**Kick-off: small brushless AC servo motor with built-in position feedback**

Builders of labelling, feeding and light assembly machines want a 110 W servo motor that fits the standard 40 mm mounting and runs on the 115 V drives they already own. We expect to sell 20,000 a year. The works cost, with leads and connectors, should stay under 70 euros.

What it must do:

- Give 0.35 N m continuously at 3000 rpm and 0.97 N m at peak, and run up to 4500 rpm.
- Work from a drive with a 160 V bus, 2.5 A continuous and 7 A peak.
- Report 2000 lines per turn, an index and three commutation signals, all as differential pairs, from a 5 V supply.
- Bear 98 N across the shaft at the middle of its length, and 30 N along it, either way.

What it must fit:

- Flange 40 mm square, pilot 30 h7 and 2.5 mm high, four 4.5 mm holes on a 46 mm circle, with room behind for M4 cap heads.
- Shaft 8 h6, its end 25 mm from the mounting face.
- Motors stand side by side on 44 mm centres. The body may reach 100 mm behind the mounting face. On one side only, fixed parts may rise 12 mm above the body for the leads.
- The leads end in the round plastic receptacles that customers' cables fit: shell 13 with nine ways for power, shell 17 with 28 ways for feedback.
- At most 600 g with connectors, without cable.

Where it works: indoors, in air up to 40 °C, bolted to an aluminium plate of 200 x 200 x 6 mm. Protection IP40; no splashing.

We are a small-motor works. Our winding needles are 1.05 mm thick, and the slots must let them through. We have one small clean bench, so the power part must reach it finished and closed.

The designer's answer:

**Torque from a 40 mm square**

The flange fixes the section, so I start from what torque the section can give. With a 19 mm rotor and 35 mm of active length, 0.35 N m is a mean shear at the rotor's surface of 0.35 / (2π x 0.0095² x 0.035) = 17.6 kPa, and the peak is 49 kPa. That is reasonable without a fan, if the winding's heat gets out well.

The usual body is an aluminium tube round the stator. A 2 mm wall round a 40 mm stack makes 44 mm, and neighbours on 44 mm centres would touch. Kept inside 40 mm, the tube shrinks the stack to 36 mm and leaves 1.2 mm of iron behind the slots at the flats, where I now have 3.2 mm (2.2 mm at a small notch for the insulators). So the painted stack is itself the body, which also saves a piece. Its corners are cut back to 12.5 mm from the centre lines. A 7 mm M4 cap head then fits behind the flange with 0.26 mm to spare at each side.

I take twelve slots and eight poles, with one coil on each tooth. Nine slots would cog less, but a nine-slot, eight-pole motor pulls its rotor sideways as it turns, and the bearings would carry that. The magnet is one ring. Eight segments would mean 160,000 pieces a year to place, and a ring can be magnetised with a skew of 15 degrees, one cogging period (360/24). At 4500 rpm its surface runs at 4.5 m/s, so it needs no sleeve. The glue carries the peak torque over 1,500 mm² at about 0.09 MPa. The air gap is 0.35 mm.

Each coil has 39 turns of 0.4 mm copper wire in five nested layers. The needle enters through a 1.4 mm slot mouth and works in a lane of 1.45 mm between finished coils. The winding gives 17 V peak between lines at 1000 rpm, so 77 V at 4500 rpm, well under the bus. The same figure means about 0.2 N m per amp cold, and somewhat less with hot magnets: I expect about 1.9 A at the rated torque. A phase has 1.93 ohms, so the copper loses 3 x 1.9² x 1.93 = 21 W cold.

The sheets are 0.35 mm M270-35A: 100 with teeth, and five without at each end to make room for the coil ends and centre the brackets. Polyester film 0.2 mm thick lines the slots. Filled epoxy, poured round a mandrel, ties the front coil ends to the front bracket, because the mounting plate is the only real cooler.

**Two brackets and a shaft**

Together the brackets hold about 17 cm³. Zinc casts easily, but it weighs 3.9 g/cm³ more than aluminium, which adds 66 g and takes the motor from 545 to about 611 g. Cutting them from bar loses on cost: with 40,000 brackets a year, each extra minute is 670 machine hours. So both are die-cast in A380, then machined at their fits, faces and holes. The front pilot, mounting face and bearing seat are cut in one chucking. Four turned tongues on each bracket, 37.98 mm across, enter a 38 mm register in the end sheets. Four M2 x 55 screws pull everything together, and a spring pin at each end clocks the bracket and earths it to the stack.

The 98 N load acts 16.3 mm ahead of the front bearing's middle, and the bearings stand 57.2 mm apart. The front one carries 98 x 73.5 / 57.2 = 126 N, the rear one 28 N. Bending in the 9 mm journal is 98 x 16.3 / 71.6 = 22 MPa, and 20 MPa at the step to 8 mm. Even tripled for the 0.2 mm fillets that is 67 MPa, and C45 bears about 250 MPa in rotating bending. An 8 mm bearing would also be strong enough, but it would have to be pressed along the ground output end. A 609 with its 9 mm bore passes over that end freely. At the rear sits a 626.

One bearing must be fixed and one must slide. I fix the rear one, glued and staked against a shoulder, so that the shaft grows away from the encoder. A wave washer loads the front one with 40 N, more than the 30 N pull, so the shaft doesn't shift. A picked shim takes up the stack's length. The nickel-plated steel disc that closes the front is staked in three places; each lug carries 13 N over 1.2 mm², or 11 MPa.

**A glass disc 0.15 mm from its mask**

A magnetic chip on the shaft's end would be cheaper, but its error is typically around half a degree, and one line here is 0.18 degrees. I choose a chromed glass disc, with its track at 11 mm radius, where a line and its gap take 35 µm. An infrared emitter shines through it onto a bought detector with its own slit mask.

The optical gap is only 0.15 mm, and no chain of castings and mouldings holds that. So the disc's hub stands on a shim, picked in steps of 0.02 mm, on the rear inner ring. The detector board can move 0.2 mm each way and is aligned to the shaft's axis under a camera before its glue is cured. Base and dust cap are PPS-GF40, moulded, for their stability in heat. The main board plugs onto the detector's pins.

**Leads on one side**

The power lead leaves forward through a low hood, whose height comes from the lead's 8.2 mm strain-relief sleeve. The feedback lead leaves straight up through the encoder cover. Each lead carries a crimped hexagonal sleeve in a moulded pocket: the walls take pull and push, the flats take twist. Silicone pieces close both exits. Cover and hood are PBT-GF30, the hood in a flame-retardant grade because it covers live joints. The earth core's lug lies on bare metal, under its own screw and serrated washer.

**Closed before the clean bench**

The stack is bonded and welded, lined, wound, set on the front bracket and potted. The connection board and rear bracket follow, and the four screws close the body. The rotor goes in through the front bearing seat, 24 mm against its 19 mm. Shim, washer and disc shut that end; then the phases are soldered, the hood is fitted and the power connector goes onto its lead. Only now does the motor reach the clean bench for the encoder. The cover's slot is open at its rim, so the cover slips over a lead that is already plugged in. The feedback connector is fitted last. For service, two screws release the cover and two more the main board. The potted winding and glued detector can't be replaced.

**Against the brief**

- Torque: to be tested. I estimate about 1.9 A continuous and 5.7 A at peak, inside the drive's 2.5 and 7 A.
- Speed: 77 V of 160 V unloaded. Peak torque at 4500 rpm takes an estimated 130 V, also to be tested.
- Feedback signals: to be tested. The disc and detector give all six, and two line drivers on the main board make the pairs, all from the 5 V supply at 250 mA or less. Each has four channels, so one alone would leave two signals without a pair.
- Shaft loads: met, at 67 of about 250 MPa with the notches, and with 40 N of preload against the 30 N pull. The bearings carry at most 126 N across and 70 N along, and their static ratings are over 900 N.
- Mounting faces, M4 head room and connectors: met. The pilot is 30 h7 and 2.5 mm high, the holes are 4.5 mm on a 46 mm circle, and the 8 h6 shaft ends at 25 mm. The heads have their 0.26 mm, and the shells are 13 with nine ways and 17 with 28.
- Size: met, with a body 40 mm square (on 44 mm centres) and 88 mm long (100 allowed) and a hood 10 mm high (12 allowed).
- Mass: met by estimate, 545 g with connectors against 600 g. The motor as drawn makes 500 g of it, so the connectors, put at 45 g, would have to weigh over 100 g to miss.
- Heat in 40 °C air: to be tested. About 32 W through 2.0 to 2.2 K/W is a rise of 64 to 70 K. That puts the winding at 104 to 110 °C, or up to 120 °C if the heat paths are poorer than I assume, and the encoder at 85 to about 100 °C. Its socket is rated for 105 °C, so this is the thinnest margin, and the first samples need a heat run.
- IP40: to be tested. The shaft has only a ring gap, 0.5 mm at its narrowest, which stops a 1 mm wire but neither oil nor water.
- Needle: met, as 1.05 mm passes the 1.4 mm mouth and the 1.45 mm lane. Clean bench: met, as the power part gets there closed and with its connector on. Fitted last, beside the feedback connector, it would leave the power part unfinished at the bench.
- Cost: not costed. Piece prices and labour must be added up against the 70 euros before release. The bare stack, cast brackets, single ring magnet and moulded covers serve it; the two picked shims and the camera alignment cost labour.

design.py (build123d, millimetres) builds the pieces and their assembly, and ends with product, the parts list, where each made piece names the folder of its shop programs. Its other words: bodies: what moves as one, the first standing still; joins: how the copies of a body hold; joints: a tree, each at 0 in the pose drawn; cables: drawn only; order: each copy with the way it comes from, and how far; show: about six seconds of the product at work; in_place: wound, tied or threaded where it sits; yearly: how many are made in a year; spec: the ratings, loads, sizes and flows of such a product; drives: what moves each axis; tools: tool points with their payload; tolerances: datums, sizes and fits that matter, by piece. Part 1 of 2:

FILE: design.py
"""Brushless AC servo motor: 40 mm flange, 8 poles, 12 slots, 115 V winding, 2000-line optical encoder."""
from math import asin, cos, degrees, hypot, radians, sin, tan

from build123d import *


# The motor's pieces are drawn with Z along the shaft, rearward, and Y toward the leads.
# A name that ends in _AT is a station: the distance behind the mounting face.

# Body section
SQUARE = 40
HALF = SQUARE / 2
FLUTE_SIDE = 12.5
FLUTE_R = 3
COVER_FLUTE_R = 5.3
LOBE_R = 2

# Screws: all M2, with JIS B1111 pan heads; a patch of thread lock, or a serrated washer, keeps each one tight
M2, M2_PITCH, M2_CLEAR = 2, 0.4, 2.3
HEAD_D, HEAD_H = 3.5, 1.3
BODY_SCREW_L, COVER_SCREW_L, ENCODER_SCREW_L, HOOD_SCREW_L, EARTH_SCREW_L, SET_SCREW_L = 55, 25, 18, 6, 4, 3
TIE_X, TIE_Y = 17.6, 10.4
TIE_PLACES = [(sx * TIE_X, sy * TIE_Y) for sx, sy in ((1, 1), (-1, 1), (-1, -1), (1, -1))]
DOWEL_D, DOWEL_L, DOWEL_DEPTH = 1.5, 10, 4  # ISO 8752 spring pin: it clocks a bracket and bonds it to the stack
DOWEL_INSET = 2.55  # from the underside and the flute: the pin's centre keeps 1.5 d from both, and from the coil room
DOWEL_PLACE = (FLUTE_SIDE - DOWEL_INSET, DOWEL_INSET - HALF)
DOWEL_SPRING = 0.04  # the pin is drawn so much over its holes
LEAD_IN = 0.3

# Front bracket. Mounting face of the 40 mm servo frame: pilot 30 h7, four 4.5 holes on PCD 46
FLANGE_T, FLANGE_R = 4.7, 3
BOLT_CIRCLE, BOLT_HOLE = 46, 4.5
PILOT_D, PILOT_H = 30, 2.5
NOTCH_R, NOTCH_DEPTH, NOTCH_MOUTH_R = 2.5, 3.2, 1.2
RIM_MARK_W, RIM_MARK_R, RIM_MARK_DEPTH = 5, 14.2, 0.7
STAKE_W, STAKE_REACH = 3, 0.5
STACK_AT = 12.3
FLANGE_DRAFT, NECK_DRAFT, CORE_DRAFT = 2.3, 1.7, 5
STOCK = 0.4  # machining stock on the castings
COIL_ROOM_D, COIL_ROOM_DEPTH = 35.6, 4.8  # in each bracket, for the coil ends
FRONT_HUB_R, FRONT_HUB_END, FRONT_WEB = 13.6, STACK_AT - COIL_ROOM_DEPTH, 3.6
REGISTER_D, REGISTER_W, REGISTER_STEP, REGISTER_PLAY = 38, 15, 4.5, 0.02  # four arcs in each end of the stack centre a bracket
TONGUE_W, TONGUE_H, RELIEF_H, RELIEF_ANGLE = 15, 1.5, 0.55, 27  # the brackets' four turned tongues, which enter them
GAP_R, GAP_W, GAP_ARC = (COIL_ROOM_D + REGISTER_D) / 4, 4, 32  # between the tongues, where no lathe tool reaches, the face is milled

# Front disc, bearings and preload
DISC_D, DISC_HOLE, DISC_T, DISC_AT = 25.6, 10, 0.8, -2.1
DISC_PLAY = 0.1
FRONT_BEARING = dict(bore=9, shoulder=13.8, outside=24, width=7)  # ISO 15 size 609
REAR_BEARING = dict(bore=6, shoulder=10.2, outside=19, width=6)  # ISO 15 size 626
FRONT_BEARING_AT, REAR_BEARING_AT = 0.3, 58
REAR_STAKES, REAR_STAKE_REACH = 4, 0.7  # they hold the rear outer ring on its shoulder without play, to 1 kN
SEAT_PLAY, JOURNAL_PRESS = 0.02, 0.006  # H7 seats and k5 journals
FRONT_SEAT_D, REAR_SEAT_D = FRONT_BEARING["outside"] + SEAT_PLAY, REAR_BEARING["outside"] + SEAT_PLAY
WASHER_OD, WASHER_ID, WASHER_T = 23.6, 18, 0.3  # 77 N/mm, and 860 MPa at 40 N
SHIM_OD, SHIM_ID, SHIM_T = 23.85, 17, 0.5  # DIN 988, 17 x 24; picked from 0.1 to 1 to suit the depth of the fitted bearing
RESIN_CLEAR = 0.8  # the potting mandrel leaves this room behind the front seat, for the floating bearing
WIRE_CLEAR = 0.02  # the resin is drawn so far off each coil's start and finish
WASHER_SQUEEZE = 0.15  # each crest is drawn so far into what it presses

# Stator
SHEET_T, SHEETS = 0.35, 100  # the press gauges the strip and counts toothed sheets to length, within 0.2
END_SHEETS = 5  # without teeth, at each end
TEETH_L, END_L = SHEET_T * SHEETS, SHEET_T * END_SHEETS
TEETH_AT = STACK_AT + END_L
TEETH_END = TEETH_AT + TEETH_L
REAR_AT = TEETH_END + END_L
WELD_X, WELD_W, WELD_DEPTH = 6.5, 1.8, 0.4  # two grooves underneath take the laser seams that bond every sheet to earth
SLOTS, POLES = 12, 8
SLOT_ANGLE = 360 / SLOTS
BORE_R, SHOE_BACK, SLOT_FLOOR = 9.85, 10.8, 16.8  # from the axis
TOOTH_W, SLOT_MOUTH, SLOT_CORNER_R, PUNCH_R = 2.4, 1.4, 0.4, 0.2
LINER_T, LINER_LIP, LINER_OUT = 0.2, 0.9, 1.6  # it covers the shoes' backs and stands out past both ends of the teeth
LINER_L = TEETH_L + 2 * LINER_OUT
COPPER_D, WIRE_D, WIRE_PITCH = 0.4, 0.435, 0.44  # IEC 60317-13 winding wire, class 200: bare, over its enamel, and as laid
LAYER_PITCH = WIRE_PITCH * cos(radians(30))  # each layer lies in the grooves of the one below
COIL_FROM, CAP_R = SHOE_BACK + LINER_T, TOOTH_W / 2 + LINER_T
# Each layer: its first row, its rows, and how far the turn that climbs onto it and its other turns stand out at the front, where they cross.
# 39 turns give 17 V peak between lines at 1000 rpm, and leave a lane of 1.45 between two coils for the 1.05 winding needle.
LAYERS = ((1, 12, 0, 0), (0.5, 12, 0.4, 0.5), (3, 9, 1, 0.6), (6.5, 5, 1, 1.1), (10, 2, 1.6, 1.2))
INSULATOR_H, INSULATOR_RI, INSULATOR_RO = 5.2, 16.82, 17.72
CHEEK_FACE, CHEEK_W, CHEEK_H = 11.22, 3.74, 3.9
PEGS, PEG_W, PEG_L, PEG_PLAY = 4, 1.5, 1.5, 0.1  # in notches behind the liners: they keep each saddle on its tooth within 0.05
KEY_ANGLES, KEY_W, KEY_H = (0, 180, 270), 3, 1.2  # on the insulator's rim: they centre and clock the connection board
TERMINAL_D, TERMINAL_SINK, TERMINAL_L = 0.45, 2, 4.7  # the knurl on its foot cuts into a hole of the pin's own size
TERMINALS = [(10.5, 1.15), (10.5, -1.15)]  # along and across a tooth, for a coil's start and finish
LINK_T, LINK_RI, LINK_RO, LINK_NOTCH_R = 1, 8.8, 17.6, 16.3  # connection board
TAB_W, TAB_TOP, TAB_PAD_Y, TAB_PITCH = 9, 25.6, 24, 2.9
COIL_HOLE, CORE_HOLE = 0.85, 1.1
LINK_AT = TEETH_END + INSULATOR_H

# Rotor. Output end of the 40 mm servo frame: 8 h6 x 25
SHAFT_D, SHAFT_OUT, SHAFT_STEP_AT = 8, 25, -2.2
CENTRE_D, CENTRE_DRILL, CENTRE_DEPTH = 3, 1.6, 3.5
TAIL_CENTRE_D = 2
FRONT_SHOULDER_D, REAR_SHOULDER_D = 11.5, 8.5
CORE_D, COLLAR_D, COLLAR_W = 14, 15.5, 1.5
TAIL_D, TAIL_END = 5, 76
REAR_BEARING_END = REAR_BEARING_AT + REAR_BEARING["width"]
TAIL_AT = REAR_BEARING_END - LEAD_IN  # the journal ends inside the bearing
ROTOR_D = 19  # one ring magnet, magnetised after bonding with a skew of one cogging period
BOND = 0.05  # the magnet's glue line: it takes up the heat growth of the shaft, which the ring doesn't follow

# Rear bracket
REAR_L, REAR_DRAFT, RAMP_FROM = 11.5, 1.4, 4.5
COVER_AT = REAR_AT + REAR_L
DECK_H, DECK_INSET = 2, 2.1  # the spigot that carries the encoder and centres the cover
DECK = REAR_L + DECK_H
BOSS_D, BOSS_H, BOSS_HOLE = 22, 1.5, 15
REAR_SEAT = REAR_BEARING_AT - REAR_AT
REAR_FLOOR, FLOOR_R = 6.5, 12.8  # 1.6 clear of the winding's terminal pins
POCKET_R, POCKET_W, POCKET_ARC, POCKET_FLOOR = 14.2, 3, 20, 8.7
WINDOW_W, WINDOW_DEPTH = 10.6, 4.9
PAD_W = 21
TIE_LEAD, TIE_DEPTH = 2.5, 8.6
COVER_SCREW_X, COVER_SCREW_Y = 8.4, 15.8
COVER_SCREWS = [(COVER_SCREW_X, COVER_SCREW_Y), (-COVER_SCREW_X, -COVER_SCREW_Y)]
EAR_CIRCLE_R, EAR_ANGLE = 16, 30
ENCODER_SCREWS = [(s * EAR_CIRCLE_R * cos(radians(EAR_ANGLE)), s * EAR_CIRCLE_R * sin(radians(EAR_ANGLE))) for s in (1, -1)]
TAP_DEPTH, HOOD_TAP_DEPTH, EARTH_TAP_DEPTH = 4.6, 6.2, 3.8
EARTH_AT, LUG_T, LUG_W = 57.9, 0.5, 3.8
LUG_SINK, LUG_SEAT_W, LUG_PLAY = 0.4, 5, 0.05  # the lug's square tongue lies against the back of a milled seat, and can't turn
LUG_SEAT_AT = EARTH_AT + LUG_W / 2 + LUG_PLAY - LUG_SEAT_W / 2
LOCK_OD, LOCK_ID, LOCK_T = 4, 2.2, 0.35  # Schnorr S 2, pressed flat
LUG_BARREL_X, LUG_BARREL_H, LUG_BARREL_L, LUG_NECK, LUG_BACK = 3, 7.4, 2.3, 1.2, 1.1  # 1.5 clear of the phases' solder joints at the end of its play

# Power hood and bush; lengths count from the line of the two screws
HOOD_AT, HOOD_FRONT, HOOD_BACK, HOOD_TOP_BACK = 53.7, -10.9, 7.6, 6.4
HOOD_HALF, HOOD_LEDGE, HOOD_SHOULDER, HOOD_TOP_HALF, HOOD_H = 9.5, 4, 8.2, 4.9, 10
HOOD_EAR_HALF, HOOD_EAR_W, HOOD_SCREW_X, HOOD_SEAT, HOOD_WELL_D = 10.9, 5, 8.1, 2.4, 3.7
HOOD_WALL, HOOD_COLUMN_R, HOOD_MOUTH_R = 1.3, 2.85, 3.9
POWER_D, POWER_H = 6, 4.2
BUSH_R, BUSH_T, BUSH_BEAD = 4.9, 0.9, 0.8
BUSH_INSIDE = 1.2
RUBBER_SQUEEZE = 0.2
PLASTIC_DRAFT, RIB_DRAFT, MOULD_R, BLEND_R = 1, 0.5, 0.5, 0.8

# Encoder cover, seal and grommet
BODY_L = 88
COVER_L = BODY_L - COVER_AT
COVER_DRAFT = 0.75
COVER_WALL, COVER_LIP, REBATE_DEPTH = 2, 0.85, 1.6
SEAL_INSET, SEAL_W, SEAL_H = 1.15, 0.85, 2  # squeezed by 20%, and by 11 to 29% at the limits
COVER_STEP_R, COVER_STEP_DEPTH = 2, 2.5
COVER_STEP_SIDES = (30, 82)
COLUMN_R, COLUMN_W, COLUMN_HEAD_R, COLUMN_HEAD_H = 2.2, 4.7, 3.1, 3
COLUMN_CORE_W, COLUMN_CORE_L = 2.55, 0.8  # cored toward the corner, to keep the wall even
SIGNAL_D, SIGNAL_AT = 8, 79.7
EXIT_R, EXIT_H, SLOT_R, GROMMET_T = 6.6, 3, 4.9, 1
EXIT_Z = SIGNAL_AT - COVER_AT
EXIT_Y = HALF - EXIT_Z * tan(radians(COVER_DRAFT))

# Encoder
BASE_AT = REAR_AT + DECK
BASE_H, BASE_R, BASE_HOLE, EAR_R = 3.2, 14.7, 11, 2.4
BASE_LIP_H, BASE_LIP_W = 0.8, 1
MOULD_PLAY = 0.2  # on the diameter of each moulded fit
BASE_KEY_R, BASE_KEY_L, BASE_KEY_W = 13.6, 7.6, 1.2
TRACK_R = 11
SENSOR_T, SENSOR_W, SENSOR_NEAR, BOARD_REACH = 0.8, 11, 6.6, 17.1
SENSOR_PEGS, SENSOR_PEG_D = [(-3.7, -8.5), (3.7, -8.5)], 1.3
SENSOR_TRIM = 0.2  # each way round the pegs: the read head is aligned to the shaft's axis within 0.01 before its glue is cured
CHIP_W, CHIP_H, MASK_T, OPTICAL_GAP = 4, 0.9, 0.5, 0.15
CODE_D, CODE_HOLE, CODE_T = 26, 8, 1
SPIGOT_D = 7.8  # leaves room to centre the disc's tracks before its glue sets
GAP_SHIM_D, GAP_SHIM_T = 10, 0.3  # picked in steps of 0.02 from the mask's height over the rear inner ring: it sets the optical gap
HUB_AT = REAR_BEARING_END + GAP_SHIM_T
HUB_D, HUB_L, HUB_FLANGE_D, HUB_FLANGE_T, HUB_SCREW_Z, HUB_PLAY = 11, 11.5, 14, 1, 9.5, 0.02
HOLDER_H, HOLDER_WALL = 10.3, 1.2
EMITTER_D, EMITTER_FLANGE_D, EMITTER_L, EMITTER_SINK, EMITTER_PITCH = 3, 3.8, 4.2, 1.8, 2.54
BOARD_T, BOARD_R, BOARD_EAR_R, BOARD_HOLE = 1, 14.6, 2.5, M2 + 2 * SENSOR_TRIM
STRIP_Y, STRIP_PITCH, STRIP_WAYS, STRIP_HOLE = -15.9, 1.27, 8, 0.65
STRIP_W, STRIP_H, STRIP_PIN, STRIP_TAIL = 1.8, 1.5, 0.4, 0.7
STRIP_SOCKET_H, STRIP_ENTERS = 4.4, 3
STRIP_PLACES = [((k - (STRIP_WAYS - 1) / 2) * STRIP_PITCH, STRIP_Y) for k in range(STRIP_WAYS)]
SOCKET_WAYS, SOCKET_PITCH, SOCKET_W, SOCKET_DEEP, SOCKET_H, SOCKET_MOUTH = 15, 1, 17, 5.35, 2.95, -2.5  # Molex Pico-Clasp, side entry
PLUG_OUT = 2
DRIVER_W, DRIVER_L, DRIVER_H, DRIVER_SPAN, DRIVER_PITCH = 4.4, 5, 1.2, 6.4, 0.65  # TSSOP-16
DRIVER_X, DRIVER_Y = 4, 7  # clear of the plug as it is pushed in, and under the bow of the signal cores
SENSOR_AT = BASE_AT + BASE_H
CHIP_AT = SENSOR_AT + SENSOR_T
CODE_AT = CHIP_AT + CHIP_H + MASK_T + OPTICAL_GAP
HUB_SEAT = CODE_AT + CODE_T - HUB_AT
BOARD_AT = SENSOR_AT + HOLDER_H

# Leads
POWER_CORE_D, SIGNAL_CORE_D = 1.4, 0.6
# Each lead is anchored by a sleeve, crimped to a hexagon, that lies in a pocket: walls take pull and push, and its flats the twist.
POWER_STOP = dict(cable_d=POWER_D, flats=8.2, length=2.5)
SIGNAL_STOP = dict(cable_d=SIGNAL_D, flats=10.8, length=2.5)
RIB_T, STOP_PLAY, JACKET_PLAY = 1.1, 0.05, 0.15  # the pockets' ribs, and their play on each side
POWER_STOP_AT = 46.6
CORE_BOW = 3.5  # the signal cores lie in a slack bow
STOP_BITE, JACKET_OUT = 0.2, 0.5  # the jacket stands past the sleeve, so that no core chafes on it
HANK_CENTRE = (-138, 0)  # the leads lie coiled beside the motor

# Connectors: AMP CPC free-hanging receptacles, shells 13 and 17; Z runs from the flange to the mouth
POWER_PLUG = dict(nose_d=20.5, mouth_d=15.5, flange_d=28, flats=24.4, thread_d=19, nut_d=23.5, nut_l=15, tube_d=19.5, length=44, sleeve_d=9, sleeve_l=46, cable_d=POWER_D, pin_d=1.6, pitch=3.8)
SIGNAL_PLUG = dict(nose_d=27, mouth_d=22, flange_d=34, flats=30.6, thread_d=23.8, nut_d=28, nut_l=11, tube_d=23, length=27, sleeve_d=10, sleeve_l=30, cable_d=SIGNAL_D, pin_d=1, pitch=3)
NOSE_L, PLUG_FLANGE_T, PLUG_THREAD_L, INSERT_AT, PIN_L = 14, 2.4, 8, 4, 7
CLAMP_L, CLAMP_SCREW_X, CLAMP_EAR_T = 7, 9, 3
CLAMP_SCREW_L, CLAMP_BOSS_H = 13, 9.5
POWER_WAYS = [(x * POWER_PLUG["pitch"], y * POWER_PLUG["pitch"]) for y in (1, 0, -1) for x in (-1, 0, 1)]
SIGNAL_WAYS = [((c - 2.5) * SIGNAL_PLUG["pitch"], (k - (n - 1) / 2) * SIGNAL_PLUG["pitch"]) for c, n in enumerate((4, 4, 5, 6, 5, 4)) for k in range(n)]
POWER_PINS = [POWER_WAYS[k] for k in (0, 1, 2, 4)]
SIGNAL_PINS = SIGNAL_WAYS[4:19]

UP = (Align.CENTER, Align.CENTER, Align.MIN)
DOWN = (Align.CENTER, Align.CENTER, Align.MAX)


def slope(length, angle):
    return length * tan(radians(angle))


def turned(x, y, angle):
    a = radians(angle)
    return x * cos(a) - y * sin(a), x * sin(a) + y * cos(a)


def level(z):
    return Plane.XY.offset(z)


def rounded(*corners):
    """An outline from corners (x, y) or (x, y, radius)."""
    with BuildSketch() as outline:
        Polygon(*[c[:2] for c in corners], align=None)
        for c in (c for c in corners if len(c) == 3):
            fillet(outline.vertices().sort_by_distance(c[:2])[0], c[2])
    return outline.sketch


def half_section(*corners):
    """A section to revolve about Z, from corners (r, z) or (r, z, radius)."""
    return Plane.XZ * rounded(*corners)


def fluted(inset=0.0, flute_r=FLUTE_R):
    """The body's section, a square with a flute at each corner, set in all round."""
    half, side = HALF - inset, FLUTE_SIDE - inset
    with BuildSketch() as section:
        Rectangle(2 * half, 2 * half)
        with GridLocations(2 * (side + HALF), 2 * (side + HALF), 2, 2):
            RectangleRounded(SQUARE, SQUARE, min(flute_r + inset, half - side - max(LOBE_R - inset, 0.4) - 0.1), mode=Mode.SUBTRACT)
        fillet([v for v in section.vertices() if max(abs(v.X), abs(v.Y)) > half - 0.01], max(LOBE_R - inset, 0.4))
    return section.sketch


def arch(radius, height):
    """A round-topped doorway that stands on Y = 0, with its centre at that height."""
    with BuildSketch() as door:
        Rectangle(2 * radius, height, align=(Align.CENTER, Align.MIN))
        with Locations((0, height)):
            Circle(radius)
        Rectangle(2 * radius, radius, align=(Align.CENTER, Align.MAX), mode=Mode.SUBTRACT)
    return door.sketch


def ring(outside, inside, length):
    with BuildPart() as part:
        with BuildSketch():
            Circle(outside / 2)
            Circle(inside / 2, mode=Mode.SUBTRACT)
        extrude(amount=length)
    return part.part


# Brackets

def tongues():
    """The plan of a bracket's four tongues, with stock, before the coil room is cored."""
    with BuildSketch() as plan:
        with PolarLocations(0, 2, 0, 180):
            Rectangle(SQUARE, TONGUE_W)
        Circle(REGISTER_D / 2 + STOCK, mode=Mode.INTERSECT)
        Circle(COIL_ROOM_D / 2 - 2 * STOCK, mode=Mode.SUBTRACT)
    return plan.sketch


def register(face, out):
    """The turned outline (r, z) of the tongues and the face behind them; out is 1 or -1, the way along Z that they point."""
    r, tip = (REGISTER_D - REGISTER_PLAY) / 2, face + out * TONGUE_H
    return [(r - LEAD_IN, tip), (r, tip - out * LEAD_IN), (r, face + out * RELIEF_H), (r - slope(RELIEF_H, RELIEF_ANGLE), face, 0.2)]


def tongue_gaps():
    with BuildSketch() as plan:
        for middle in range(45, 360, 90):
            with BuildLine():
                arc = CenterArc((0, 0), GAP_R, middle - GAP_ARC / 2, GAP_ARC)
            SlotArc(arc, GAP_W)
    return plan.sketch


def stakes(seat_r, reach, count):
    """The plans of the lugs that are staked over the edge of a seat, and of the dents that their metal comes from."""
    plans = []
    for inner, outer in ((seat_r - reach, seat_r + 0.1), (seat_r + 0.4, seat_r + 0.4 + reach)):
        with BuildSketch() as plan:
            with PolarLocations(seat_r, count, 30):
                Rectangle(STAKE_W, STAKE_W)
            Circle(outer, mode=Mode.INTERSECT)
            Circle(inner, mode=Mode.SUBTRACT)
        plans.append(plan.sketch)
    return plans


def front_casting():
    """The front bracket as it leaves the die, which parts behind the flange."""
    core_r, room_r = FRONT_SEAT_D / 2 - STOCK, COIL_ROOM_D / 2 - STOCK
    hub_end, tip = FRONT_HUB_END + STOCK, STACK_AT + TONGUE_H + STOCK
    with BuildPart() as part:
        with BuildSketch(level(FLANGE_T)):
            RectangleRounded(SQUARE, SQUARE, FLANGE_R)
        extrude(amount=-FLANGE_T - STOCK, taper=FLANGE_DRAFT)
        extrude(level(FLANGE_T) * fluted(), STACK_AT + STOCK - FLANGE_T, taper=NECK_DRAFT)
        extrude(level(STACK_AT + STOCK) * tongues(), TONGUE_H, taper=CORE_DRAFT)
        # notches for the heads of the body screws
        with BuildSketch(level(-STOCK)) as notches:
            width = 2 * (NOTCH_R + slope(NOTCH_DEPTH + STOCK, CORE_DRAFT))
            with GridLocations(2 * TIE_X + NOTCH_R, 2 * TIE_Y, 2, 2):
                SlotCenterToCenter(NOTCH_R, width)
            with GridLocations(SQUARE + width, 2 * TIE_Y, 2, 2):
                Rectangle(width, 2 * width)
            fillet([v for v in notches.vertices() if abs(abs(v.X) - HALF) < 0.01 and abs(abs(v.Y) - TIE_Y) < 0.6 * width], NOTCH_MOUTH_R)
        extrude(amount=NOTCH_DEPTH + STOCK, taper=CORE_DRAFT, mode=Mode.SUBTRACT)
        # pilot, with six marks in its rim
        with BuildSketch(level(-STOCK)):
            Circle(PILOT_D / 2 + STOCK + slope(PILOT_H, CORE_DRAFT))
        extrude(amount=STOCK - PILOT_H, taper=CORE_DRAFT)
        with BuildSketch(level(-PILOT_H)):
            with PolarLocations(RIM_MARK_R, 6, 30):
                Rectangle(2, RIM_MARK_W, align=(Align.MIN, Align.CENTER))
        extrude(amount=RIM_MARK_DEPTH, taper=15, mode=Mode.SUBTRACT)
        # cored bore, and the room for the coil ends round the bearing hub
        revolve(half_section((0, -PILOT_H), (core_r + 0.15, -PILOT_H), (core_r - 0.3, PILOT_H), (core_r + 0.15, hub_end),
                             (FRONT_HUB_R, hub_end, STOCK), (FRONT_HUB_R + slope(hub_end - FRONT_WEB, CORE_DRAFT), FRONT_WEB, 1),
                             (room_r - 0.5, FRONT_WEB, 1), (room_r + 0.15, tip), (0, tip)), Axis.Z, mode=Mode.SUBTRACT)
        with BuildSketch(level(-STOCK)):
            with PolarLocations(BOLT_CIRCLE / 2, 4, 45):
                Circle(BOLT_HOLE / 2 - LEAD_IN)
        extrude(amount=FLANGE_T + STOCK, taper=CORE_DRAFT, mode=Mode.SUBTRACT)
    return part.part


def front_machined():
    """The front bracket turned and drilled, before the disc is staked in."""
    seat_r, disc_r, room_r = FRONT_SEAT_D / 2, (DISC_D + DISC_PLAY) / 2, COIL_ROOM_D / 2
    disc_floor, tip = DISC_AT + DISC_T, STACK_AT + TONGUE_H
    with BuildPart() as part:
        add(front_casting())
        # mounting face and pilot
        revolve(half_section((PILOT_D / 2 - LEAD_IN, -PILOT_H), (PILOT_D / 2, LEAD_IN - PILOT_H), (PILOT_D / 2, 0, 0.2), (SQUARE, 0), (SQUARE, -PILOT_H)), Axis.Z, mode=Mode.SUBTRACT)
        # disc recess, bearing seat, room for the coil ends, tongues and rear face
        revolve(half_section((0, -PILOT_H), (disc_r, -PILOT_H), (disc_r, disc_floor), (seat_r + LEAD_IN, disc_floor), (seat_r, disc_floor + LEAD_IN), (seat_r, FRONT_HUB_END),
                             (room_r, FRONT_HUB_END), (room_r, tip - LEAD_IN), (room_r + LEAD_IN, tip), *register(STACK_AT, 1),
                             (SQUARE, STACK_AT), (SQUARE, tip + 1), (0, tip + 1)), Axis.Z, mode=Mode.SUBTRACT)
        extrude(level(STACK_AT) * tongue_gaps(), TONGUE_H, mode=Mode.SUBTRACT)
        with BuildSketch():
            with PolarLocations(BOLT_CIRCLE / 2, 4, 45):
                Circle(BOLT_HOLE / 2)
            with Locations(*TIE_PLACES):
                Circle(M2_CLEAR / 2)
        extrude(amount=STACK_AT, mode=Mode.SUBTRACT)
        with Locations(level(STACK_AT)), Locations(DOWEL_PLACE):
            CounterSinkHole(DOWEL_D / 2, DOWEL_D / 2 + 0.2, DOWEL_DEPTH, 90)
    return part.part


def make_front_bracket():
    lugs, dents = stakes((DISC_D + DISC_PLAY) / 2, STAKE_REACH, 3)
    with BuildPart() as part:
        add(front_machined())
        extrude(level(-PILOT_H) * lugs, PILOT_H + DISC_AT)
        extrude(level(-PILOT_H) * dents, PILOT_H + DISC_AT, mode=Mode.SUBTRACT)
    return part.part


def make_front_disc():
    with BuildPart() as part:
        with BuildSketch():
            Circle(DISC_D / 2)
            Circle(DISC_HOLE / 2, mode=Mode.SUBTRACT)
        extrude(amount=DISC_T)
    return part.part


def rear_casting():
    """The rear bracket as it leaves the die, which parts at the cover's seam."""
    core_r, room_r, seat_end = REAR_SEAT_D / 2 - STOCK, COIL_ROOM_D / 2 - STOCK, REAR_BEARING_END - REAR_AT - STOCK
    tip, top = -TONGUE_H - STOCK, DECK + BOSS_H + STOCK
    with BuildPart() as part:
        # the flutes ramp from the stack's section to the cover's
        loft([level(z) * fluted(slope(REAR_L - z, REAR_DRAFT), r) for z, r in ((-STOCK, FLUTE_R), (RAMP_FROM, FLUTE_R), (REAR_L, COVER_FLUTE_R))], ruled=True)
        extrude(level(-STOCK) * tongues(), -TONGUE_H, taper=CORE_DRAFT)
        # pad under the hood
        with BuildSketch(level(REAR_L)):
            with Locations((0, HALF - 1)):
                Rectangle(PAD_W, 2 + 3 * STOCK)
        extrude(amount=-REAR_L - STOCK, taper=REAR_DRAFT)
        loft([level(REAR_L + z) * fluted(DECK_INSET + slope(z, CORE_DRAFT), COVER_FLUTE_R) for z in (0, DECK_H + STOCK)], ruled=True)
        with BuildSketch(level(DECK + STOCK)):
            Circle(BOSS_D / 2 + STOCK)
        extrude(amount=BOSS_H, taper=CORE_DRAFT)
        # room for the coil ends and the connection board; cored bearing seat
        revolve(half_section((0, tip), (room_r + 0.15, tip), (room_r - 0.3, COIL_ROOM_DEPTH - 0.1, 1), (FLOOR_R, REAR_FLOOR, 1), (core_r + 0.1, REAR_FLOOR),
                             (core_r - 0.35, seat_end, 0.8), (BOSS_HOLE / 2 - STOCK, seat_end), (BOSS_HOLE / 2 - STOCK - 0.3, top), (0, top)), Axis.Z, mode=Mode.SUBTRACT)
        # six pockets leave six spokes
        with BuildSketch(level(DECK + STOCK)):
            for k in range(6):
                SlotCenterPoint(turned(POCKET_R, 0, 60 * k), turned(POCKET_R, slope(POCKET_R, POCKET_ARC / 2), 60 * k), POCKET_W + STOCK)
        extrude(amount=POCKET_FLOOR - DECK - STOCK, taper=CORE_DRAFT, mode=Mode.SUBTRACT)
        fillet(part.edges().filter_by_position(Axis.Z, POCKET_FLOOR - 0.01, POCKET_FLOOR + 0.01), 0.8)
        # window for the connection board's tab
        with BuildSketch(level(tip)):
            with Locations((0, HALF - 1)):
                Rectangle(WINDOW_W + 2 * slope(WINDOW_DEPTH - tip, CORE_DRAFT), 8)
        extrude(amount=WINDOW_DEPTH - tip, taper=CORE_DRAFT, mode=Mode.SUBTRACT)
    return part.part


def rear_machined():
    """The rear bracket turned, milled and tapped, before its bearing is staked in."""
    seat_r, room_r, seat_end, top = REAR_SEAT_D / 2, COIL_ROOM_D / 2, REAR_BEARING_END - REAR_AT, DECK + BOSS_H
    pad = Plane((0, HALF, 0), x_dir=(-1, 0, 0), z_dir=(0, 1, 0))
    with BuildPart() as part:
        add(rear_casting())
        # front face, tongues, room for the coil ends, and bearing seat
        revolve(half_section((0, -TONGUE_H - 1), (SQUARE, -TONGUE_H - 1), (SQUARE, 0), *reversed(register(0, -1)), (room_r + LEAD_IN, -TONGUE_H), (room_r, LEAD_IN - TONGUE_H),
                             (room_r, COIL_ROOM_DEPTH), (seat_r + LEAD_IN, COIL_ROOM_DEPTH), (seat_r + LEAD_IN, REAR_FLOOR), (seat_r, REAR_FLOOR + LEAD_IN),
                             (seat_r, seat_end), (BOSS_HOLE / 2, seat_end), (BOSS_HOLE / 2, top), (0, top)), Axis.Z, mode=Mode.SUBTRACT)
        extrude(tongue_gaps(), -TONGUE_H, mode=Mode.SUBTRACT)
        # encoder deck and its pilot
        revolve(half_section((0, top), (BOSS_D / 2 - LEAD_IN, top), (BOSS_D / 2, top - LEAD_IN), (BOSS_D / 2, DECK), (SQUARE, DECK), (SQUARE, top + 1), (0, top + 1)), Axis.Z, mode=Mode.SUBTRACT)
        with Locations(pad):
            Box(SQUARE, SQUARE, 2, align=UP, mode=Mode.SUBTRACT)
            with Locations((-HOOD_SCREW_X, HOOD_AT - REAR_AT), (HOOD_SCREW_X, HOOD_AT - REAR_AT)):
                Hole(M2 / 2, HOOD_TAP_DEPTH)
            with Locations((0, EARTH_AT - REAR_AT, -LUG_SINK)):
                Hole(M2 / 2, EARTH_TAP_DEPTH)
        # seat of the earth lug
        with BuildSketch(pad):
            with Locations((0, LUG_SEAT_AT - REAR_AT)):
                SlotCenterToCenter(2 * LUG_BARREL_X, LUG_SEAT_W)
        extrude(amount=-LUG_SINK, mode=Mode.SUBTRACT)
        with Locations(*TIE_PLACES):
            Hole(M2 / 2, TIE_DEPTH)
            Hole(M2_CLEAR / 2, TIE_LEAD)
        with Locations(Pos(*DOWEL_PLACE) * Rot(X=180)):
            CounterSinkHole(DOWEL_D / 2, DOWEL_D / 2 + 0.2, DOWEL_DEPTH, 90)
        with Locations(level(DECK)), Locations(*COVER_SCREWS, *ENCODER_SCREWS):
            Hole(M2 / 2, TAP_DEPTH)
    return part.part


def make_rear_bracket():
    lugs, dents = stakes(REAR_SEAT_D / 2, REAR_STAKE_REACH, REAR_STAKES)
    with BuildPart() as part:
        add(rear_machined())
        extrude(level(REAR_FLOOR) * lugs, REAR_SEAT - REAR_FLOOR)
        extrude(level(REAR_FLOOR) * dents, REAR_SEAT - REAR_FLOOR, mode=Mode.SUBTRACT)
    return part.part


# Stator

def beside_tooth(along, across):
    """A point given along and across a tooth, as it lies in the slot that is centred on X."""
    return turned(along, across, -SLOT_ANGLE / 2)


def slot_wall(inset, start):
    """One wall of a slot, from a place on the tooth to its root."""
    across = TOOTH_W / 2 + inset
    root = (SLOT_FLOOR - inset) / cos(radians(SLOT_ANGLE / 2)) - slope(across, SLOT_ANGLE / 2)
    return [beside_tooth(start, across), beside_tooth(root, across)]


def both_walls(side):
    """The corners of one wall of a slot, followed by those of the other."""
    return [*side, *[(x, -y, *radius) for x, y, *radius in reversed(side)]]


def slot_corners(k):
    """Slot k as (x, y, radius), from inside the bore round to the bore again. Every third has a notch for the insulators' pegs."""
    shoe, root = slot_wall(0, SHOE_BACK)
    lip = (shoe[0] + slope(-SLOT_MOUTH / 2 - shoe[1], SLOT_ANGLE / 2), -SLOT_MOUTH / 2)
    side = [(BORE_R - 1, -SLOT_MOUTH / 2, PUNCH_R), (*lip, PUNCH_R), (*shoe, SLOT_CORNER_R), (*root, SLOT_CORNER_R)]
    if k % (SLOTS // PEGS) == 0:
        side += [(x, -(PEG_W + PEG_PLAY) / 2, PUNCH_R) for x in (SLOT_FLOOR, COIL_ROOM_D / 2)]
    return [(*turned(x, y, k * SLOT_ANGLE), r) for x, y, r in both_walls(side)]


def sheet_corners():
    """The outline of every sheet as (x, y, radius): the body's section, and the two weld grooves."""
    flute = [(HALF, FLUTE_SIDE, LOBE_R), (FLUTE_SIDE, FLUTE_SIDE, FLUTE_R), (FLUTE_SIDE, HALF, LOBE_R)]
    groove = [(-WELD_W / 2, 0), (WELD_DEPTH - WELD_W / 2, WELD_DEPTH), (WELD_W / 2 - WELD_DEPTH, WELD_DEPTH), (WELD_W / 2, 0)]
    return [*[(*turned(x, y, angle), r) for angle in (-90, 0, 90, 180) for x, y, r in flute], *[(middle + x, y - HALF, PUNCH_R) for middle in (-WELD_X, WELD_X) for x, y in groove]]


def sheet_blank():
    with BuildSketch() as blank:
        add(rounded(*sheet_corners()))
        with Locations(*TIE_PLACES):
            Circle(M2_CLEAR / 2, mode=Mode.SUBTRACT)
        with Locations(DOWEL_PLACE):
            Circle(DOWEL_D / 2, mode=Mode.SUBTRACT)
    return blank.sketch


def make_lamination():
    with BuildPart() as part:
        with BuildSketch():
            add(sheet_blank())
            Circle(BORE_R, mode=Mode.SUBTRACT)
            add([rounded(*slot_corners(k)) for k in range(SLOTS)], mode=Mode.SUBTRACT)
        extrude(amount=SHEET_T)
    return part.part


def opening_corners():
    """The opening of an end sheet as (x, y, radius): four arcs of the register between four of the coil room, each with a short tangent at its ends."""
    def arc(r, middle, half):
        """The ends of two tangents to the circle, and the corner between them."""
        return [(*turned(r, -2 * PUNCH_R, middle - half), PUNCH_R), (*turned(r / cos(radians(half)), 0, middle), r), (*turned(r, 2 * PUNCH_R, middle + half), PUNCH_R)]
    half = degrees(asin(REGISTER_W / REGISTER_D))
    return [corner for angle in range(0, 360, 90) for corner in arc(REGISTER_D / 2, angle, half) + arc(COIL_ROOM_D / 2, angle + 45, 45 - half - REGISTER_STEP)]


def make_end_lamination():
    with BuildPart() as part:
        with BuildSketch():
            add(sheet_blank())
            add(rounded(*opening_corners()), mode=Mode.SUBTRACT)
        extrude(amount=SHEET_T)
    return part.part


def liner_wall(inset):
    """One wall of a liner, outside or inside: the tip of its lip, and its two folds."""
    return [beside_tooth(SHOE_BACK + inset, TOOTH_W / 2 + LINER_LIP), *[(*fold, SLOT_CORNER_R - inset) for fold in slot_wall(inset, SHOE_BACK + inset)]]


def make_slot_liner():
    with BuildPart() as part:
        extrude(rounded(*both_walls(liner_wall(0)), *reversed(both_walls(liner_wall(LINER_T)))), LINER_L)
    return part.part


def insulator_cap():
    """Over each tooth: a saddle between the ends of two liners, and a cheek that keeps the turns out of the bore and the liners in their slots."""
    with BuildPart() as part:
        with BuildSketch():
            Rectangle(CHEEK_FACE, CHEEK_W, align=(Align.MIN, Align.CENTER))
            Circle(BORE_R, mode=Mode.SUBTRACT)
        extrude(amount=CHEEK_H, taper=RIB_DRAFT)
        with Locations((SHOE_BACK, 0)):
            Box(1, CHEEK_W, LINER_OUT + LINER_T, align=(Align.MIN, Align.CENTER, Align.MIN), mode=Mode.SUBTRACT)
        extrude(Plane.YZ.offset(SHOE_BACK) * arch(TOOTH_W / 2, LINER_OUT + LINER_T), (INSULATOR_RI + INSULATOR_RO) / 2 - SHOE_BACK)
    return part.part


def insulator_rim():
    lean, wall = slope(INSULATOR_H, RIB_DRAFT), INSULATOR_RO - INSULATOR_RI
    with BuildPart() as part:
        revolve(half_section((INSULATOR_RI, 0), (INSULATOR_RO, 0), (INSULATOR_RO - lean, INSULATOR_H), (INSULATOR_RI + lean, INSULATOR_H)), Axis.Z)
        # the keys keep the thickness of the rim's edge
        extrude(part.faces().sort_by(Axis.Z)[-1], KEY_H)
        with BuildSketch(level(INSULATOR_H)):
            Rectangle(SQUARE, SQUARE)
            for angle in KEY_ANGLES:
                with PolarLocations(INSULATOR_RI + wall / 2, 1, angle):
                    Rectangle(2 * wall, KEY_W, mode=Mode.SUBTRACT)
        extrude(amount=KEY_H, taper=-2 * CORE_DRAFT, mode=Mode.SUBTRACT)
    return part.part


def insulator_moulding():
    cap, wall = insulator_cap(), INSULATOR_RO - INSULATOR_RI
    with BuildPart() as part:
        add(insulator_rim())
        # the rim is relieved for the liners' corners
        with BuildSketch():
            with PolarLocations(0, SLOTS):
                add(rounded(*both_walls(liner_wall(0))))
        extrude(amount=LINER_OUT + LINER_T, mode=Mode.SUBTRACT)
        with PolarLocations(0, SLOTS, SLOT_ANGLE / 2):
            add(cap)
        with BuildSketch():
            with PolarLocations(INSULATOR_RI + wall / 2, PEGS):
                RectangleRounded(wall - PEG_PLAY / 2, PEG_W, PUNCH_R)
        extrude(amount=-PEG_L, taper=RIB_DRAFT)  # one peg takes the gate, and stays over 0.8 thick to its tip
    return part.part


def make_end_insulator():
    with BuildPart() as part:
        add(insulator_moulding())
        with Locations(level(CHEEK_H)), PolarLocations(0, SLOTS, SLOT_ANGLE / 2), Locations(*TERMINALS):
            Hole(TERMINAL_D / 2, TERMINAL_SINK)
    return part.part


def make_terminal_pin():
    with BuildPart() as part:
        Cylinder(TERMINAL_D / 2, TERMINAL_L, align=UP)
        chamfer(part.edges().filter_by(GeomType.CIRCLE), TERMINAL_D / 3)
    return part.part


def layer_rows(layer):
    """Where the wires of a layer lie, along and across the tooth, from the cheek outward."""
    first, rows, *_ = LAYERS[layer]
    return [(COIL_FROM + (first + k + 0.5) * WIRE_PITCH, CAP_R + WIRE_PITCH / 2 + layer * LAYER_PITCH) for k in range(rows)]


# In the order of winding: along, across, and how far the turn that leads to this row stands out
COIL_ROWS = [(*row, others if k else climb) for layer, (*_, climb, others) in enumerate(LAYERS) for k, row in enumerate(layer_rows(layer)[::-1 if layer % 2 else 1])]
COIL_ENDS = [(along, side * across) for (along, across, _), side in ((COIL_ROWS[0], 1), (COIL_ROWS[-1], -1))]
TOOTH_ANGLES = [(k + 0.5) * SLOT_ANGLE for k in range(SLOTS)]
COIL_PADS = [[turned(*terminal, angle) for terminal in TERMINALS] for angle in TOOTH_ANGLES]
TAB_PADS = [(k * TAB_PITCH, TAB_PAD_Y) for k in (-1, 0, 1)]


def coil_lead(end, terminal):
    """Three straights from a coil's tip, round its terminal pin and over to its slot."""
    r, z = (TERMINAL_D + COPPER_D) / 2, TEETH_L + CHEEK_H + WIRE_PITCH / 2
    corner, pin = Vector(*end, z), Vector(*terminal, z)
    side = 1 if pin.Y > 0 else -1
    way = (corner - pin).normalized().rotate(Axis.Z, -side * degrees(asin(r / (corner - pin).length)))
    out = way.rotate(Axis.Z, side * 90) * r
    return [(pin - out + way * r, pin - out), (pin + out, corner - way * r), (corner - Vector(Z=r), Vector(*end))]


def coil_straights():
    """The wire's straights in the order of winding; a bend leads from each to the next."""
    start, finish = (coil_lead(*pair) for pair in zip(COIL_ENDS, TERMINALS))
    spots = [spot for straight in start for spot in straight][:-1]
    for (last, last_across, _), (along, across, lift) in zip(COIL_ROWS, COIL_ROWS[1:]):
        front, rear = -LINER_OUT - lift, TEETH_L + LINER_OUT
        spots += [Vector(last, last_across, front), Vector(along, -across, front), Vector(along, -across, rear), Vector(along, across, rear)]
    spots = spots[:-2] + [spot for straight in finish for spot in straight][-2::-1]
    return list(zip(spots[0::2], spots[1::2]))


def make_coil():
    straights = coil_straights()
    with BuildPart() as part:
        with BuildLine() as path:
            for (a, b), (c, _) in zip(straights, straights[1:]):
                Line(a, b)
                TangentArc(b, c, tangent=(b - a).normalized())
            Line(*straights[-1])
        with BuildSketch(Plane(straights[0][0], z_dir=straights[0][1] - straights[0][0])):
            Circle(WIRE_D / 2)
        sweep(path=path.wire())
    return part.part


def wound_room(layers):
    """The room that these layers of a coil take up, with their tooth."""
    inner, outer = ([(layer_rows(k)[end][0] + way * WIRE_PITCH / 2, layer_rows(k)[end][1] + WIRE_PITCH / 2) for k in layers] for end, way in ((0, -1), (-1, 1)))
    front, rear = -LINER_OUT - max(LAYERS[k][2] for k in layers), TEETH_L + LINER_OUT
    side = rounded((inner[0][0], 0), (max(outer)[0], 0), *[corner for corner in outer if corner[0] > outer[-1][0] - 0.01], *reversed(inner))
    with BuildPart() as part:
        extrude(level(front) * side, rear - front)
        mirror(about=Plane.XZ)
        revolve(Pos(Z=front) * Rot(X=180) * side, Axis((0, 0, front), (1, 0, 0)), 180)
        revolve(Pos(Z=rear) * side, Axis((0, 0, rear), (1, 0, 0)), 180)
    return part.part


def make_stator_resin():
    """Poured round a mandrel, with the stator standing in the front bracket, up to the rear cheeks: it leads the winding's heat to the flange.
    It also soaks in between the turns"""
    ends, cap, rim = (Plane.XY.rotated((180, 0, 0)), level(TEETH_L)), insulator_cap(), insulator_rim()
    lined, hub_end, free_r = liner_wall(LINER_T), FRONT_HUB_END - TEETH_AT, FRONT_SEAT_D / 2
    with BuildPart() as part:
        revolve(half_section((BORE_R, 0), (BORE_R, hub_end + RESIN_CLEAR), (free_r, hub_end + RESIN_CLEAR), (free_r, hub_end), (FRONT_HUB_R, hub_end), (FRONT_HUB_R, FRONT_WEB - TEETH_AT),
                             (COIL_ROOM_D / 2, FRONT_WEB - TEETH_AT), (COIL_ROOM_D / 2, 0)), Axis.Z)
        add(Pos(Z=-TEETH_AT) * front_machined(), mode=Mode.SUBTRACT)
        with BuildSketch():
            with PolarLocations(0, SLOTS):
                add(rounded(*both_walls([(BORE_R, -SLOT_MOUTH / 2), (lined[0][0], -SLOT_MOUTH / 2), *lined])))
        extrude(amount=TEETH_L)
        add(Pos(Z=TEETH_L) * ring(INSULATOR_RI + INSULATOR_RO, 2 * BORE_R, CHEEK_H))
        with Locations(*ends):
            add(rim, mode=Mode.SUBTRACT)
            with PolarLocations(0, SLOTS, SLOT_ANGLE / 2):
                add(cap, mode=Mode.SUBTRACT)
        with Locations(level(-LINER_OUT)), PolarLocations(0, SLOTS):
            add(make_slot_liner(), mode=Mode.SUBTRACT)
        with PolarLocations(0, SLOTS, SLOT_ANGLE / 2):
            for layers in ((0, 1, 2), (3, 4)):
                add(wound_room(layers), mode=Mode.SUBTRACT)
            with Locations(level(TEETH_L)), Locations(*COIL_ENDS):
                Cylinder(WIRE_PITCH / 2 + WIRE_CLEAR, CHEEK_H, align=UP, mode=Mode.SUBTRACT)
    return part.part

def make_connection_board():
    with BuildPart() as part:
        with BuildSketch() as plan:
            Circle(LINK_RO)
            Rectangle(TAB_W, TAB_TOP, align=(Align.CENTER, Align.MIN))
            fillet(plan.vertices().filter_by_position(Axis.Y, TAB_TOP - 1, TAB_TOP + 1), 1)
            fillet(plan.vertices().filter_by_position(Axis.Y, LINK_RI, LINK_RO), 0.5)
            Circle(LINK_RI, mode=Mode.SUBTRACT)
            for angle in KEY_ANGLES:
                with PolarLocations(LINK_NOTCH_R, 1, angle):
                    RectangleRounded(KEY_W, KEY_W + PEG_PLAY, 0.5, align=(Align.MIN, Align.CENTER), mode=Mode.SUBTRACT)
        extrude(amount=LINK_T)
        with Locations(*[pad for pads in COIL_PADS for pad in pads]):
            Hole(COIL_HOLE / 2)
        with Locations(*TAB_PADS):
            Hole(CORE_HOLE / 2)
    return part.part


# Rotor

def shaft_front():
    """The shaft's outline as (r, station), from the tip to the magnet's collar."""
    r, journal = SHAFT_D / 2, (FRONT_BEARING["bore"] + JOURNAL_PRESS) / 2
    shoulder_at = FRONT_BEARING_AT + FRONT_BEARING["width"]
    return [(r - 0.4, -SHAFT_OUT), (r, 0.4 - SHAFT_OUT), (r, SHAFT_STEP_AT, 0.2), (journal - 0.2, SHAFT_STEP_AT), (journal, SHAFT_STEP_AT + 0.5),
            (journal, shoulder_at, 0.2), (FRONT_SHOULDER_D / 2, shoulder_at), (FRONT_SHOULDER_D / 2, TEETH_AT, 0.5),
            (CORE_D / 2 - BOND - LEAD_IN, TEETH_AT), (CORE_D / 2 - BOND, TEETH_AT + LEAD_IN), (CORE_D / 2 - BOND, TEETH_END, 0.2), (COLLAR_D / 2, TEETH_END)]


def shaft_rear():
    """The shaft's outline from the tail to the magnet's collar."""
    r, journal = (TAIL_D - HUB_PLAY) / 2, (REAR_BEARING["bore"] + JOURNAL_PRESS) / 2
    return [(r - LEAD_IN, TAIL_END), (r, TAIL_END - LEAD_IN), (r, TAIL_AT, 0.2), (journal - 0.15, TAIL_AT), (journal, TAIL_AT - 0.4),
            (journal, REAR_BEARING_AT, 0.2), (REAR_SHOULDER_D / 2, REAR_BEARING_AT), (REAR_SHOULDER_D / 2, TEETH_END + COLLAR_W, 0.5), (COLLAR_D / 2, TEETH_END + COLLAR_W)]


def make_shaft():
    front_centre = [(0, CENTRE_DEPTH + 0.5 - SHAFT_OUT), (CENTRE_DRILL / 2, CENTRE_DEPTH - SHAFT_OUT),
                    (CENTRE_DRILL / 2, slope((CENTRE_D - CENTRE_DRILL) / 2, 60) - SHAFT_OUT), (CENTRE_D / 2, -SHAFT_OUT)]
    tail_centre = [(TAIL_CENTRE_D / 2, TAIL_END), (0, TAIL_END - slope(TAIL_CENTRE_D / 2, 60))]
    with BuildPart() as part:
        revolve(half_section(*front_centre, *shaft_front(), *reversed(shaft_rear()), *tail_centre), Axis.Z)
    return part.part


def make_ring_magnet():
    with BuildPart() as part:
        add(ring(ROTOR_D, CORE_D, TEETH_L))
        chamfer(part.edges().filter_by(GeomType.CIRCLE), LEAD_IN)
    return part.part


def inner_ring(bore, shoulder, outside, width):
    with BuildPart() as part:
        add(ring(shoulder, bore, width))
        chamfer(part.edges().filter_by(GeomType.CIRCLE).group_by(SortBy.RADIUS)[0], LEAD_IN)
        with Locations((0, 0, width / 2)):
            Torus((bore + outside) / 4, (outside - bore) / 8 + 0.02, mode=Mode.SUBTRACT)  # raceway
    return part.part


def outer_ring(bore, shoulder, outside, width):
    """The outer ring, with the balls and shields that it carries."""
    with BuildPart() as part:
        add(ring(outside, shoulder + 0.1, width))
        chamfer(part.edges().filter_by(GeomType.CIRCLE).group_by(SortBy.RADIUS)[-1], LEAD_IN)
        with Locations((0, 0, width / 2)):
            Torus((bore + outside) / 4, (outside - bore) / 8)  # the row of balls
        with Locations((0, 0, 0), (0, 0, width)):
            Cylinder(outside / 2 - (shoulder - bore) / 2, 2 * LEAD_IN, mode=Mode.SUBTRACT)
    return part.part


def make_wave_washer():
    rise = (FRONT_BEARING_AT - SHIM_T - DISC_AT - DISC_T - WASHER_T) / 2
    rims = [Edge.make_spline([Vector(*turned(d / 2, 0, a), rise + (rise + WASHER_SQUEEZE) * cos(radians(3 * a))) for a in range(0, 360, 15)], periodic=True) for d in (WASHER_ID, WASHER_OD)]
    with BuildPart() as part:
        add(Solid.extrude(Face.make_surface_from_curves(*rims), (0, 0, WASHER_T)))
    return part.part


def make_preload_shim():
    return ring(SHIM_OD, SHIM_ID, SHIM_T)


# Encoder

def make_disc_hub():
    spigot_r, flange_back = SPIGOT_D / 2, HUB_SEAT + HUB_FLANGE_T
    with BuildPart() as part:
        revolve(half_section((TAIL_D / 2, 0.2), (TAIL_D / 2 + 0.2, 0), (spigot_r - LEAD_IN, 0), (spigot_r, LEAD_IN), (spigot_r, HUB_SEAT), (HUB_FLANGE_D / 2, HUB_SEAT),
                             (HUB_FLANGE_D / 2, flange_back), (HUB_D / 2, flange_back), (HUB_D / 2, HUB_L), (TAIL_D / 2, HUB_L)), Axis.Z)
        with Locations(*[Plane((0, 0, HUB_SCREW_Z), z_dir=way) for way in ((1, 0, 0), (0, 1, 0))]):
            Cylinder(M2 / 2, HUB_D, align=UP, mode=Mode.SUBTRACT)
    return part.part


def make_gap_shim():
    return ring(GAP_SHIM_D, TAIL_D, GAP_SHIM_T)


def make_code_disc():
    with BuildPart() as part:
        add(ring(CODE_D, CODE_HOLE, CODE_T))
        chamfer(part.edges().filter_by(GeomType.CIRCLE).group_by(SortBy.RADIUS)[0], 0.15)
    return part.part


def eared(radius, ear_r):
    """A disc with an ear at each of the encoder's two screws."""
    with BuildSketch() as plan:
        Circle(radius)
        SlotCenterToCenter(2 * EAR_CIRCLE_R, 2 * ear_r, rotation=EAR_ANGLE)
        fillet([v for v in plan.vertices() if abs(hypot(v.X, v.Y) - radius) < 0.01 and abs(v.Y) > 1], 1)
    return plan.sketch


def make_encoder_base():
    lip_r, pilot_r = BASE_R - HOLDER_WALL - MOULD_PLAY / 2, (BOSS_D + MOULD_PLAY) / 2
    with BuildPart() as part:
        extrude(level(BASE_H) * eared(BASE_R, EAR_R), -BASE_H, taper=PLASTIC_DRAFT)
        # lip that centres the emitter holder, open where the detector board lies
        with BuildSketch(level(BASE_H)):
            Circle(lip_r)
            Circle(lip_r - BASE_LIP_W, mode=Mode.SUBTRACT)
            Rectangle(SENSOR_W + 1, BASE_R, align=(Align.CENTER, Align.MAX), mode=Mode.SUBTRACT)
            with Locations(*SENSOR_PEGS):
                Circle(SENSOR_PEG_D / 2)
        extrude(amount=BASE_LIP_H, taper=CORE_DRAFT)
        # key that clocks the base in one of the bracket's pockets
        with BuildSketch():
            with Locations((BASE_KEY_R, 0)):
                SlotOverall(BASE_KEY_L, BASE_KEY_W, rotation=90)
        extrude(amount=-BASE_KEY_W, taper=CORE_DRAFT)
        revolve(half_section((0, 0), (pilot_r + LEAD_IN, 0), (pilot_r, LEAD_IN), (pilot_r, BOSS_H + 0.2, MOULD_R), (BASE_HOLE / 2, BOSS_H + 0.2), (BASE_HOLE / 2, BASE_H), (0, BASE_H)), Axis.Z, mode=Mode.SUBTRACT)
        with Locations(*ENCODER_SCREWS):
            Hole(M2_CLEAR / 2)
    return part.part


def make_emitter_holder():
    ceiling = HOLDER_H - HOLDER_WALL
    with BuildPart() as part:
        extrude(eared(BASE_R, EAR_R), HOLDER_H, taper=PLASTIC_DRAFT)
        with BuildSketch():
            Circle(BASE_R - HOLDER_WALL)
        extrude(amount=ceiling, taper=PLASTIC_DRAFT, mode=Mode.SUBTRACT)
        fillet(part.edges().filter_by_position(Axis.Z, ceiling - 0.01, ceiling + 0.01), MOULD_R)
        # the emitter's pocket hangs from the lid, joined to the wall
        with BuildSketch(level(ceiling)):
            with Locations((0, -TRACK_R)):
                Circle(EMITTER_FLANGE_D / 2 + HOLDER_WALL)
        extrude(amount=-EMITTER_L, taper=PLASTIC_DRAFT)
        with Locations((0, -TRACK_R, HOLDER_H)):
            CounterBoreHole((EMITTER_D + MOULD_PLAY) / 2, (EMITTER_FLANGE_D + MOULD_PLAY) / 2, EMITTER_SINK, HOLDER_WALL + EMITTER_L)
        # doorway over the detector board
        with Locations((0, -BASE_R, 0)):
            Box(SENSOR_W + 0.8, 8, SENSOR_T + 0.3, align=UP, mode=Mode.SUBTRACT)
        with BuildSketch():
            with Locations(*ENCODER_SCREWS):
                Circle(M2_CLEAR / 2 + 0.1)
        extrude(amount=HOLDER_H, taper=0.6, mode=Mode.SUBTRACT)
    return part.part


def make_detector_board():
    with BuildPart() as part:
        with BuildSketch():
            with Locations((0, -SENSOR_NEAR)):
                RectangleRounded(SENSOR_W, BOARD_REACH - SENSOR_NEAR, 0.6, align=(Align.CENTER, Align.MAX))
        extrude(amount=SENSOR_T)
        with Locations(*SENSOR_PEGS):
            Hole(SENSOR_PEG_D / 2 + SENSOR_TRIM)
        with Locations(*STRIP_PLACES):
            Hole(STRIP_HOLE / 2)
    return part.part


def make_encoder_board():
    with BuildPart() as part:
        with BuildSketch() as plan:
            add(eared(BOARD_R, BOARD_EAR_R))
            Rectangle(SENSOR_W, BOARD_REACH, align=(Align.CENTER, Align.MAX))
            fillet([v for v in plan.vertices() if abs(abs(v.X) - SENSOR_W / 2) < 0.01], 0.6)
        extrude(amount=BOARD_T)
        with Locations(*ENCODER_SCREWS):
            Hole(BOARD_HOLE / 2)
        with Locations(*STRIP_PLACES):
            Hole(STRIP_HOLE / 2)
        with Locations((0, -TRACK_R)), GridLocations(EMITTER_PITCH, 0, 2, 1):
            Hole(0.45)
    return part.part


def make_detector():
    with BuildPart() as part:
        Box(CHIP_W, CHIP_W, CHIP_H, align=UP)
    return part.part


def make_slit_mask():
    with BuildPart() as part:
        Box(CHIP_W, CHIP_W, MASK_T, align=UP)
    return part.part


def make_emitter():
    with BuildPart() as part:
        Cylinder(EMITTER_D / 2, EMITTER_L, align=DOWN)
        fillet(part.edges().sort_by(Axis.Z)[0], 1.3)
        Cylinder(EMITTER_FLANGE_D / 2, 1, align=UP)
        with GridLocations(EMITTER_PITCH, 0, 2, 1):
            Box(0.5, 0.5, EMITTER_SINK + BOARD_T + 0.8, align=UP)
    return part.part


def make_strip_body():
    with BuildPart() as part:
        with BuildSketch():
            Rectangle(STRIP_WAYS * STRIP_PITCH, STRIP_W)
            with GridLocations(STRIP_PITCH, 0, STRIP_WAYS, 1):
                Rectangle(STRIP_PIN, STRIP_PIN, mode=Mode.SUBTRACT)
        extrude(amount=STRIP_H)
    return part.part


def make_strip_pin():
    with BuildPart() as part:
        Box(STRIP_PIN, STRIP_PIN, STRIP_TAIL + HOLDER_H - STRIP_SOCKET_H + STRIP_ENTERS, align=UP)
        chamfer(part.edges().filter_by(Plane.XY), STRIP_PIN / 4)
    return part.part


def make_strip_socket():
    """It hangs under the encoder board, which can so be pulled off the pin strip."""
    with BuildPart() as part:
        Box(STRIP_WAYS * STRIP_PITCH + 0.4, STRIP_W, STRIP_SOCKET_H, align=DOWN)
        with GridLocations(STRIP_PITCH, 0, STRIP_WAYS, 1):
            Box(STRIP_PIN, STRIP_PIN, BOARD_T + STRIP_TAIL, align=UP)
        with Locations(level(-STRIP_SOCKET_H)), GridLocations(STRIP_PITCH, 0, STRIP_WAYS, 1):
            Box(STRIP_PIN, STRIP_PIN, STRIP_ENTERS + 0.8, align=UP, mode=Mode.SUBTRACT)
    return part.part


def make_line_driver():
    with BuildPart() as part:
        Box(DRIVER_W, DRIVER_L, DRIVER_H, align=UP)
        with GridLocations(0, DRIVER_PITCH, 1, 8):
            Box(DRIVER_SPAN, 0.25, DRIVER_H / 2, align=UP)
    return part.part


def make_board_socket():
    with BuildPart() as part:
        Box(SOCKET_W, SOCKET_DEEP, SOCKET_H, align=(Align.CENTER, Align.MAX, Align.MIN))
        with Locations((0, 0, SOCKET_H / 2)):
            Box(SOCKET_W - 1.4, 6, 2, mode=Mode.SUBTRACT)
        with Locations((0, 0, SOCKET_H / 2 + 0.5)):
            Box(SOCKET_W - 0.7, 6, 0.6, mode=Mode.SUBTRACT)  # keyways
    return part.part


def make_board_plug():
    with BuildPart() as part:
        Box(SOCKET_W, PLUG_OUT, SOCKET_H - 0.2, align=(Align.CENTER, Align.MIN, Align.CENTER))
        Box(SOCKET_W - 1.5, 3, 1.9, align=(Align.CENTER, Align.MAX, Align.CENTER))
        with Locations((0, 0, 0.5)):
            Box(SOCKET_W - 0.8, 3, 0.5, align=(Align.CENTER, Align.MAX, Align.CENTER))  # keys
        with BuildSketch(Plane.XZ.offset(-PLUG_OUT)):
            with GridLocations(SOCKET_PITCH, 0, SOCKET_WAYS, 1):
                Rectangle(0.7, 1)
        extrude(amount=1, mode=Mode.SUBTRACT)
    return part.part


# Cover, hood and rubber

EXIT_PLANE = Plane((0, EXIT_Y, EXIT_Z), x_dir=(-1, 0, 0), z_dir=(0, cos(radians(COVER_DRAFT)), sin(radians(COVER_DRAFT))))


def cover_step(wider=0.0):
    """The plan of the step in a corner of the cover, in which a screw's head sits."""
    with BuildSketch() as plan:
        first, last = COVER_STEP_SIDES
        corner = Vector(COVER_SCREW_X, COVER_SCREW_Y) - Vector(*turned((COVER_STEP_R + wider) / sin(radians(last - first) / 2), 0, (first + last) / 2))
        Polygon(corner, *[corner + Vector(*turned(14, 0, side)) for side in COVER_STEP_SIDES], align=None)
        fillet(plan.vertices().sort_by(Axis.Y)[0], COVER_STEP_R + wider)
    return plan.sketch
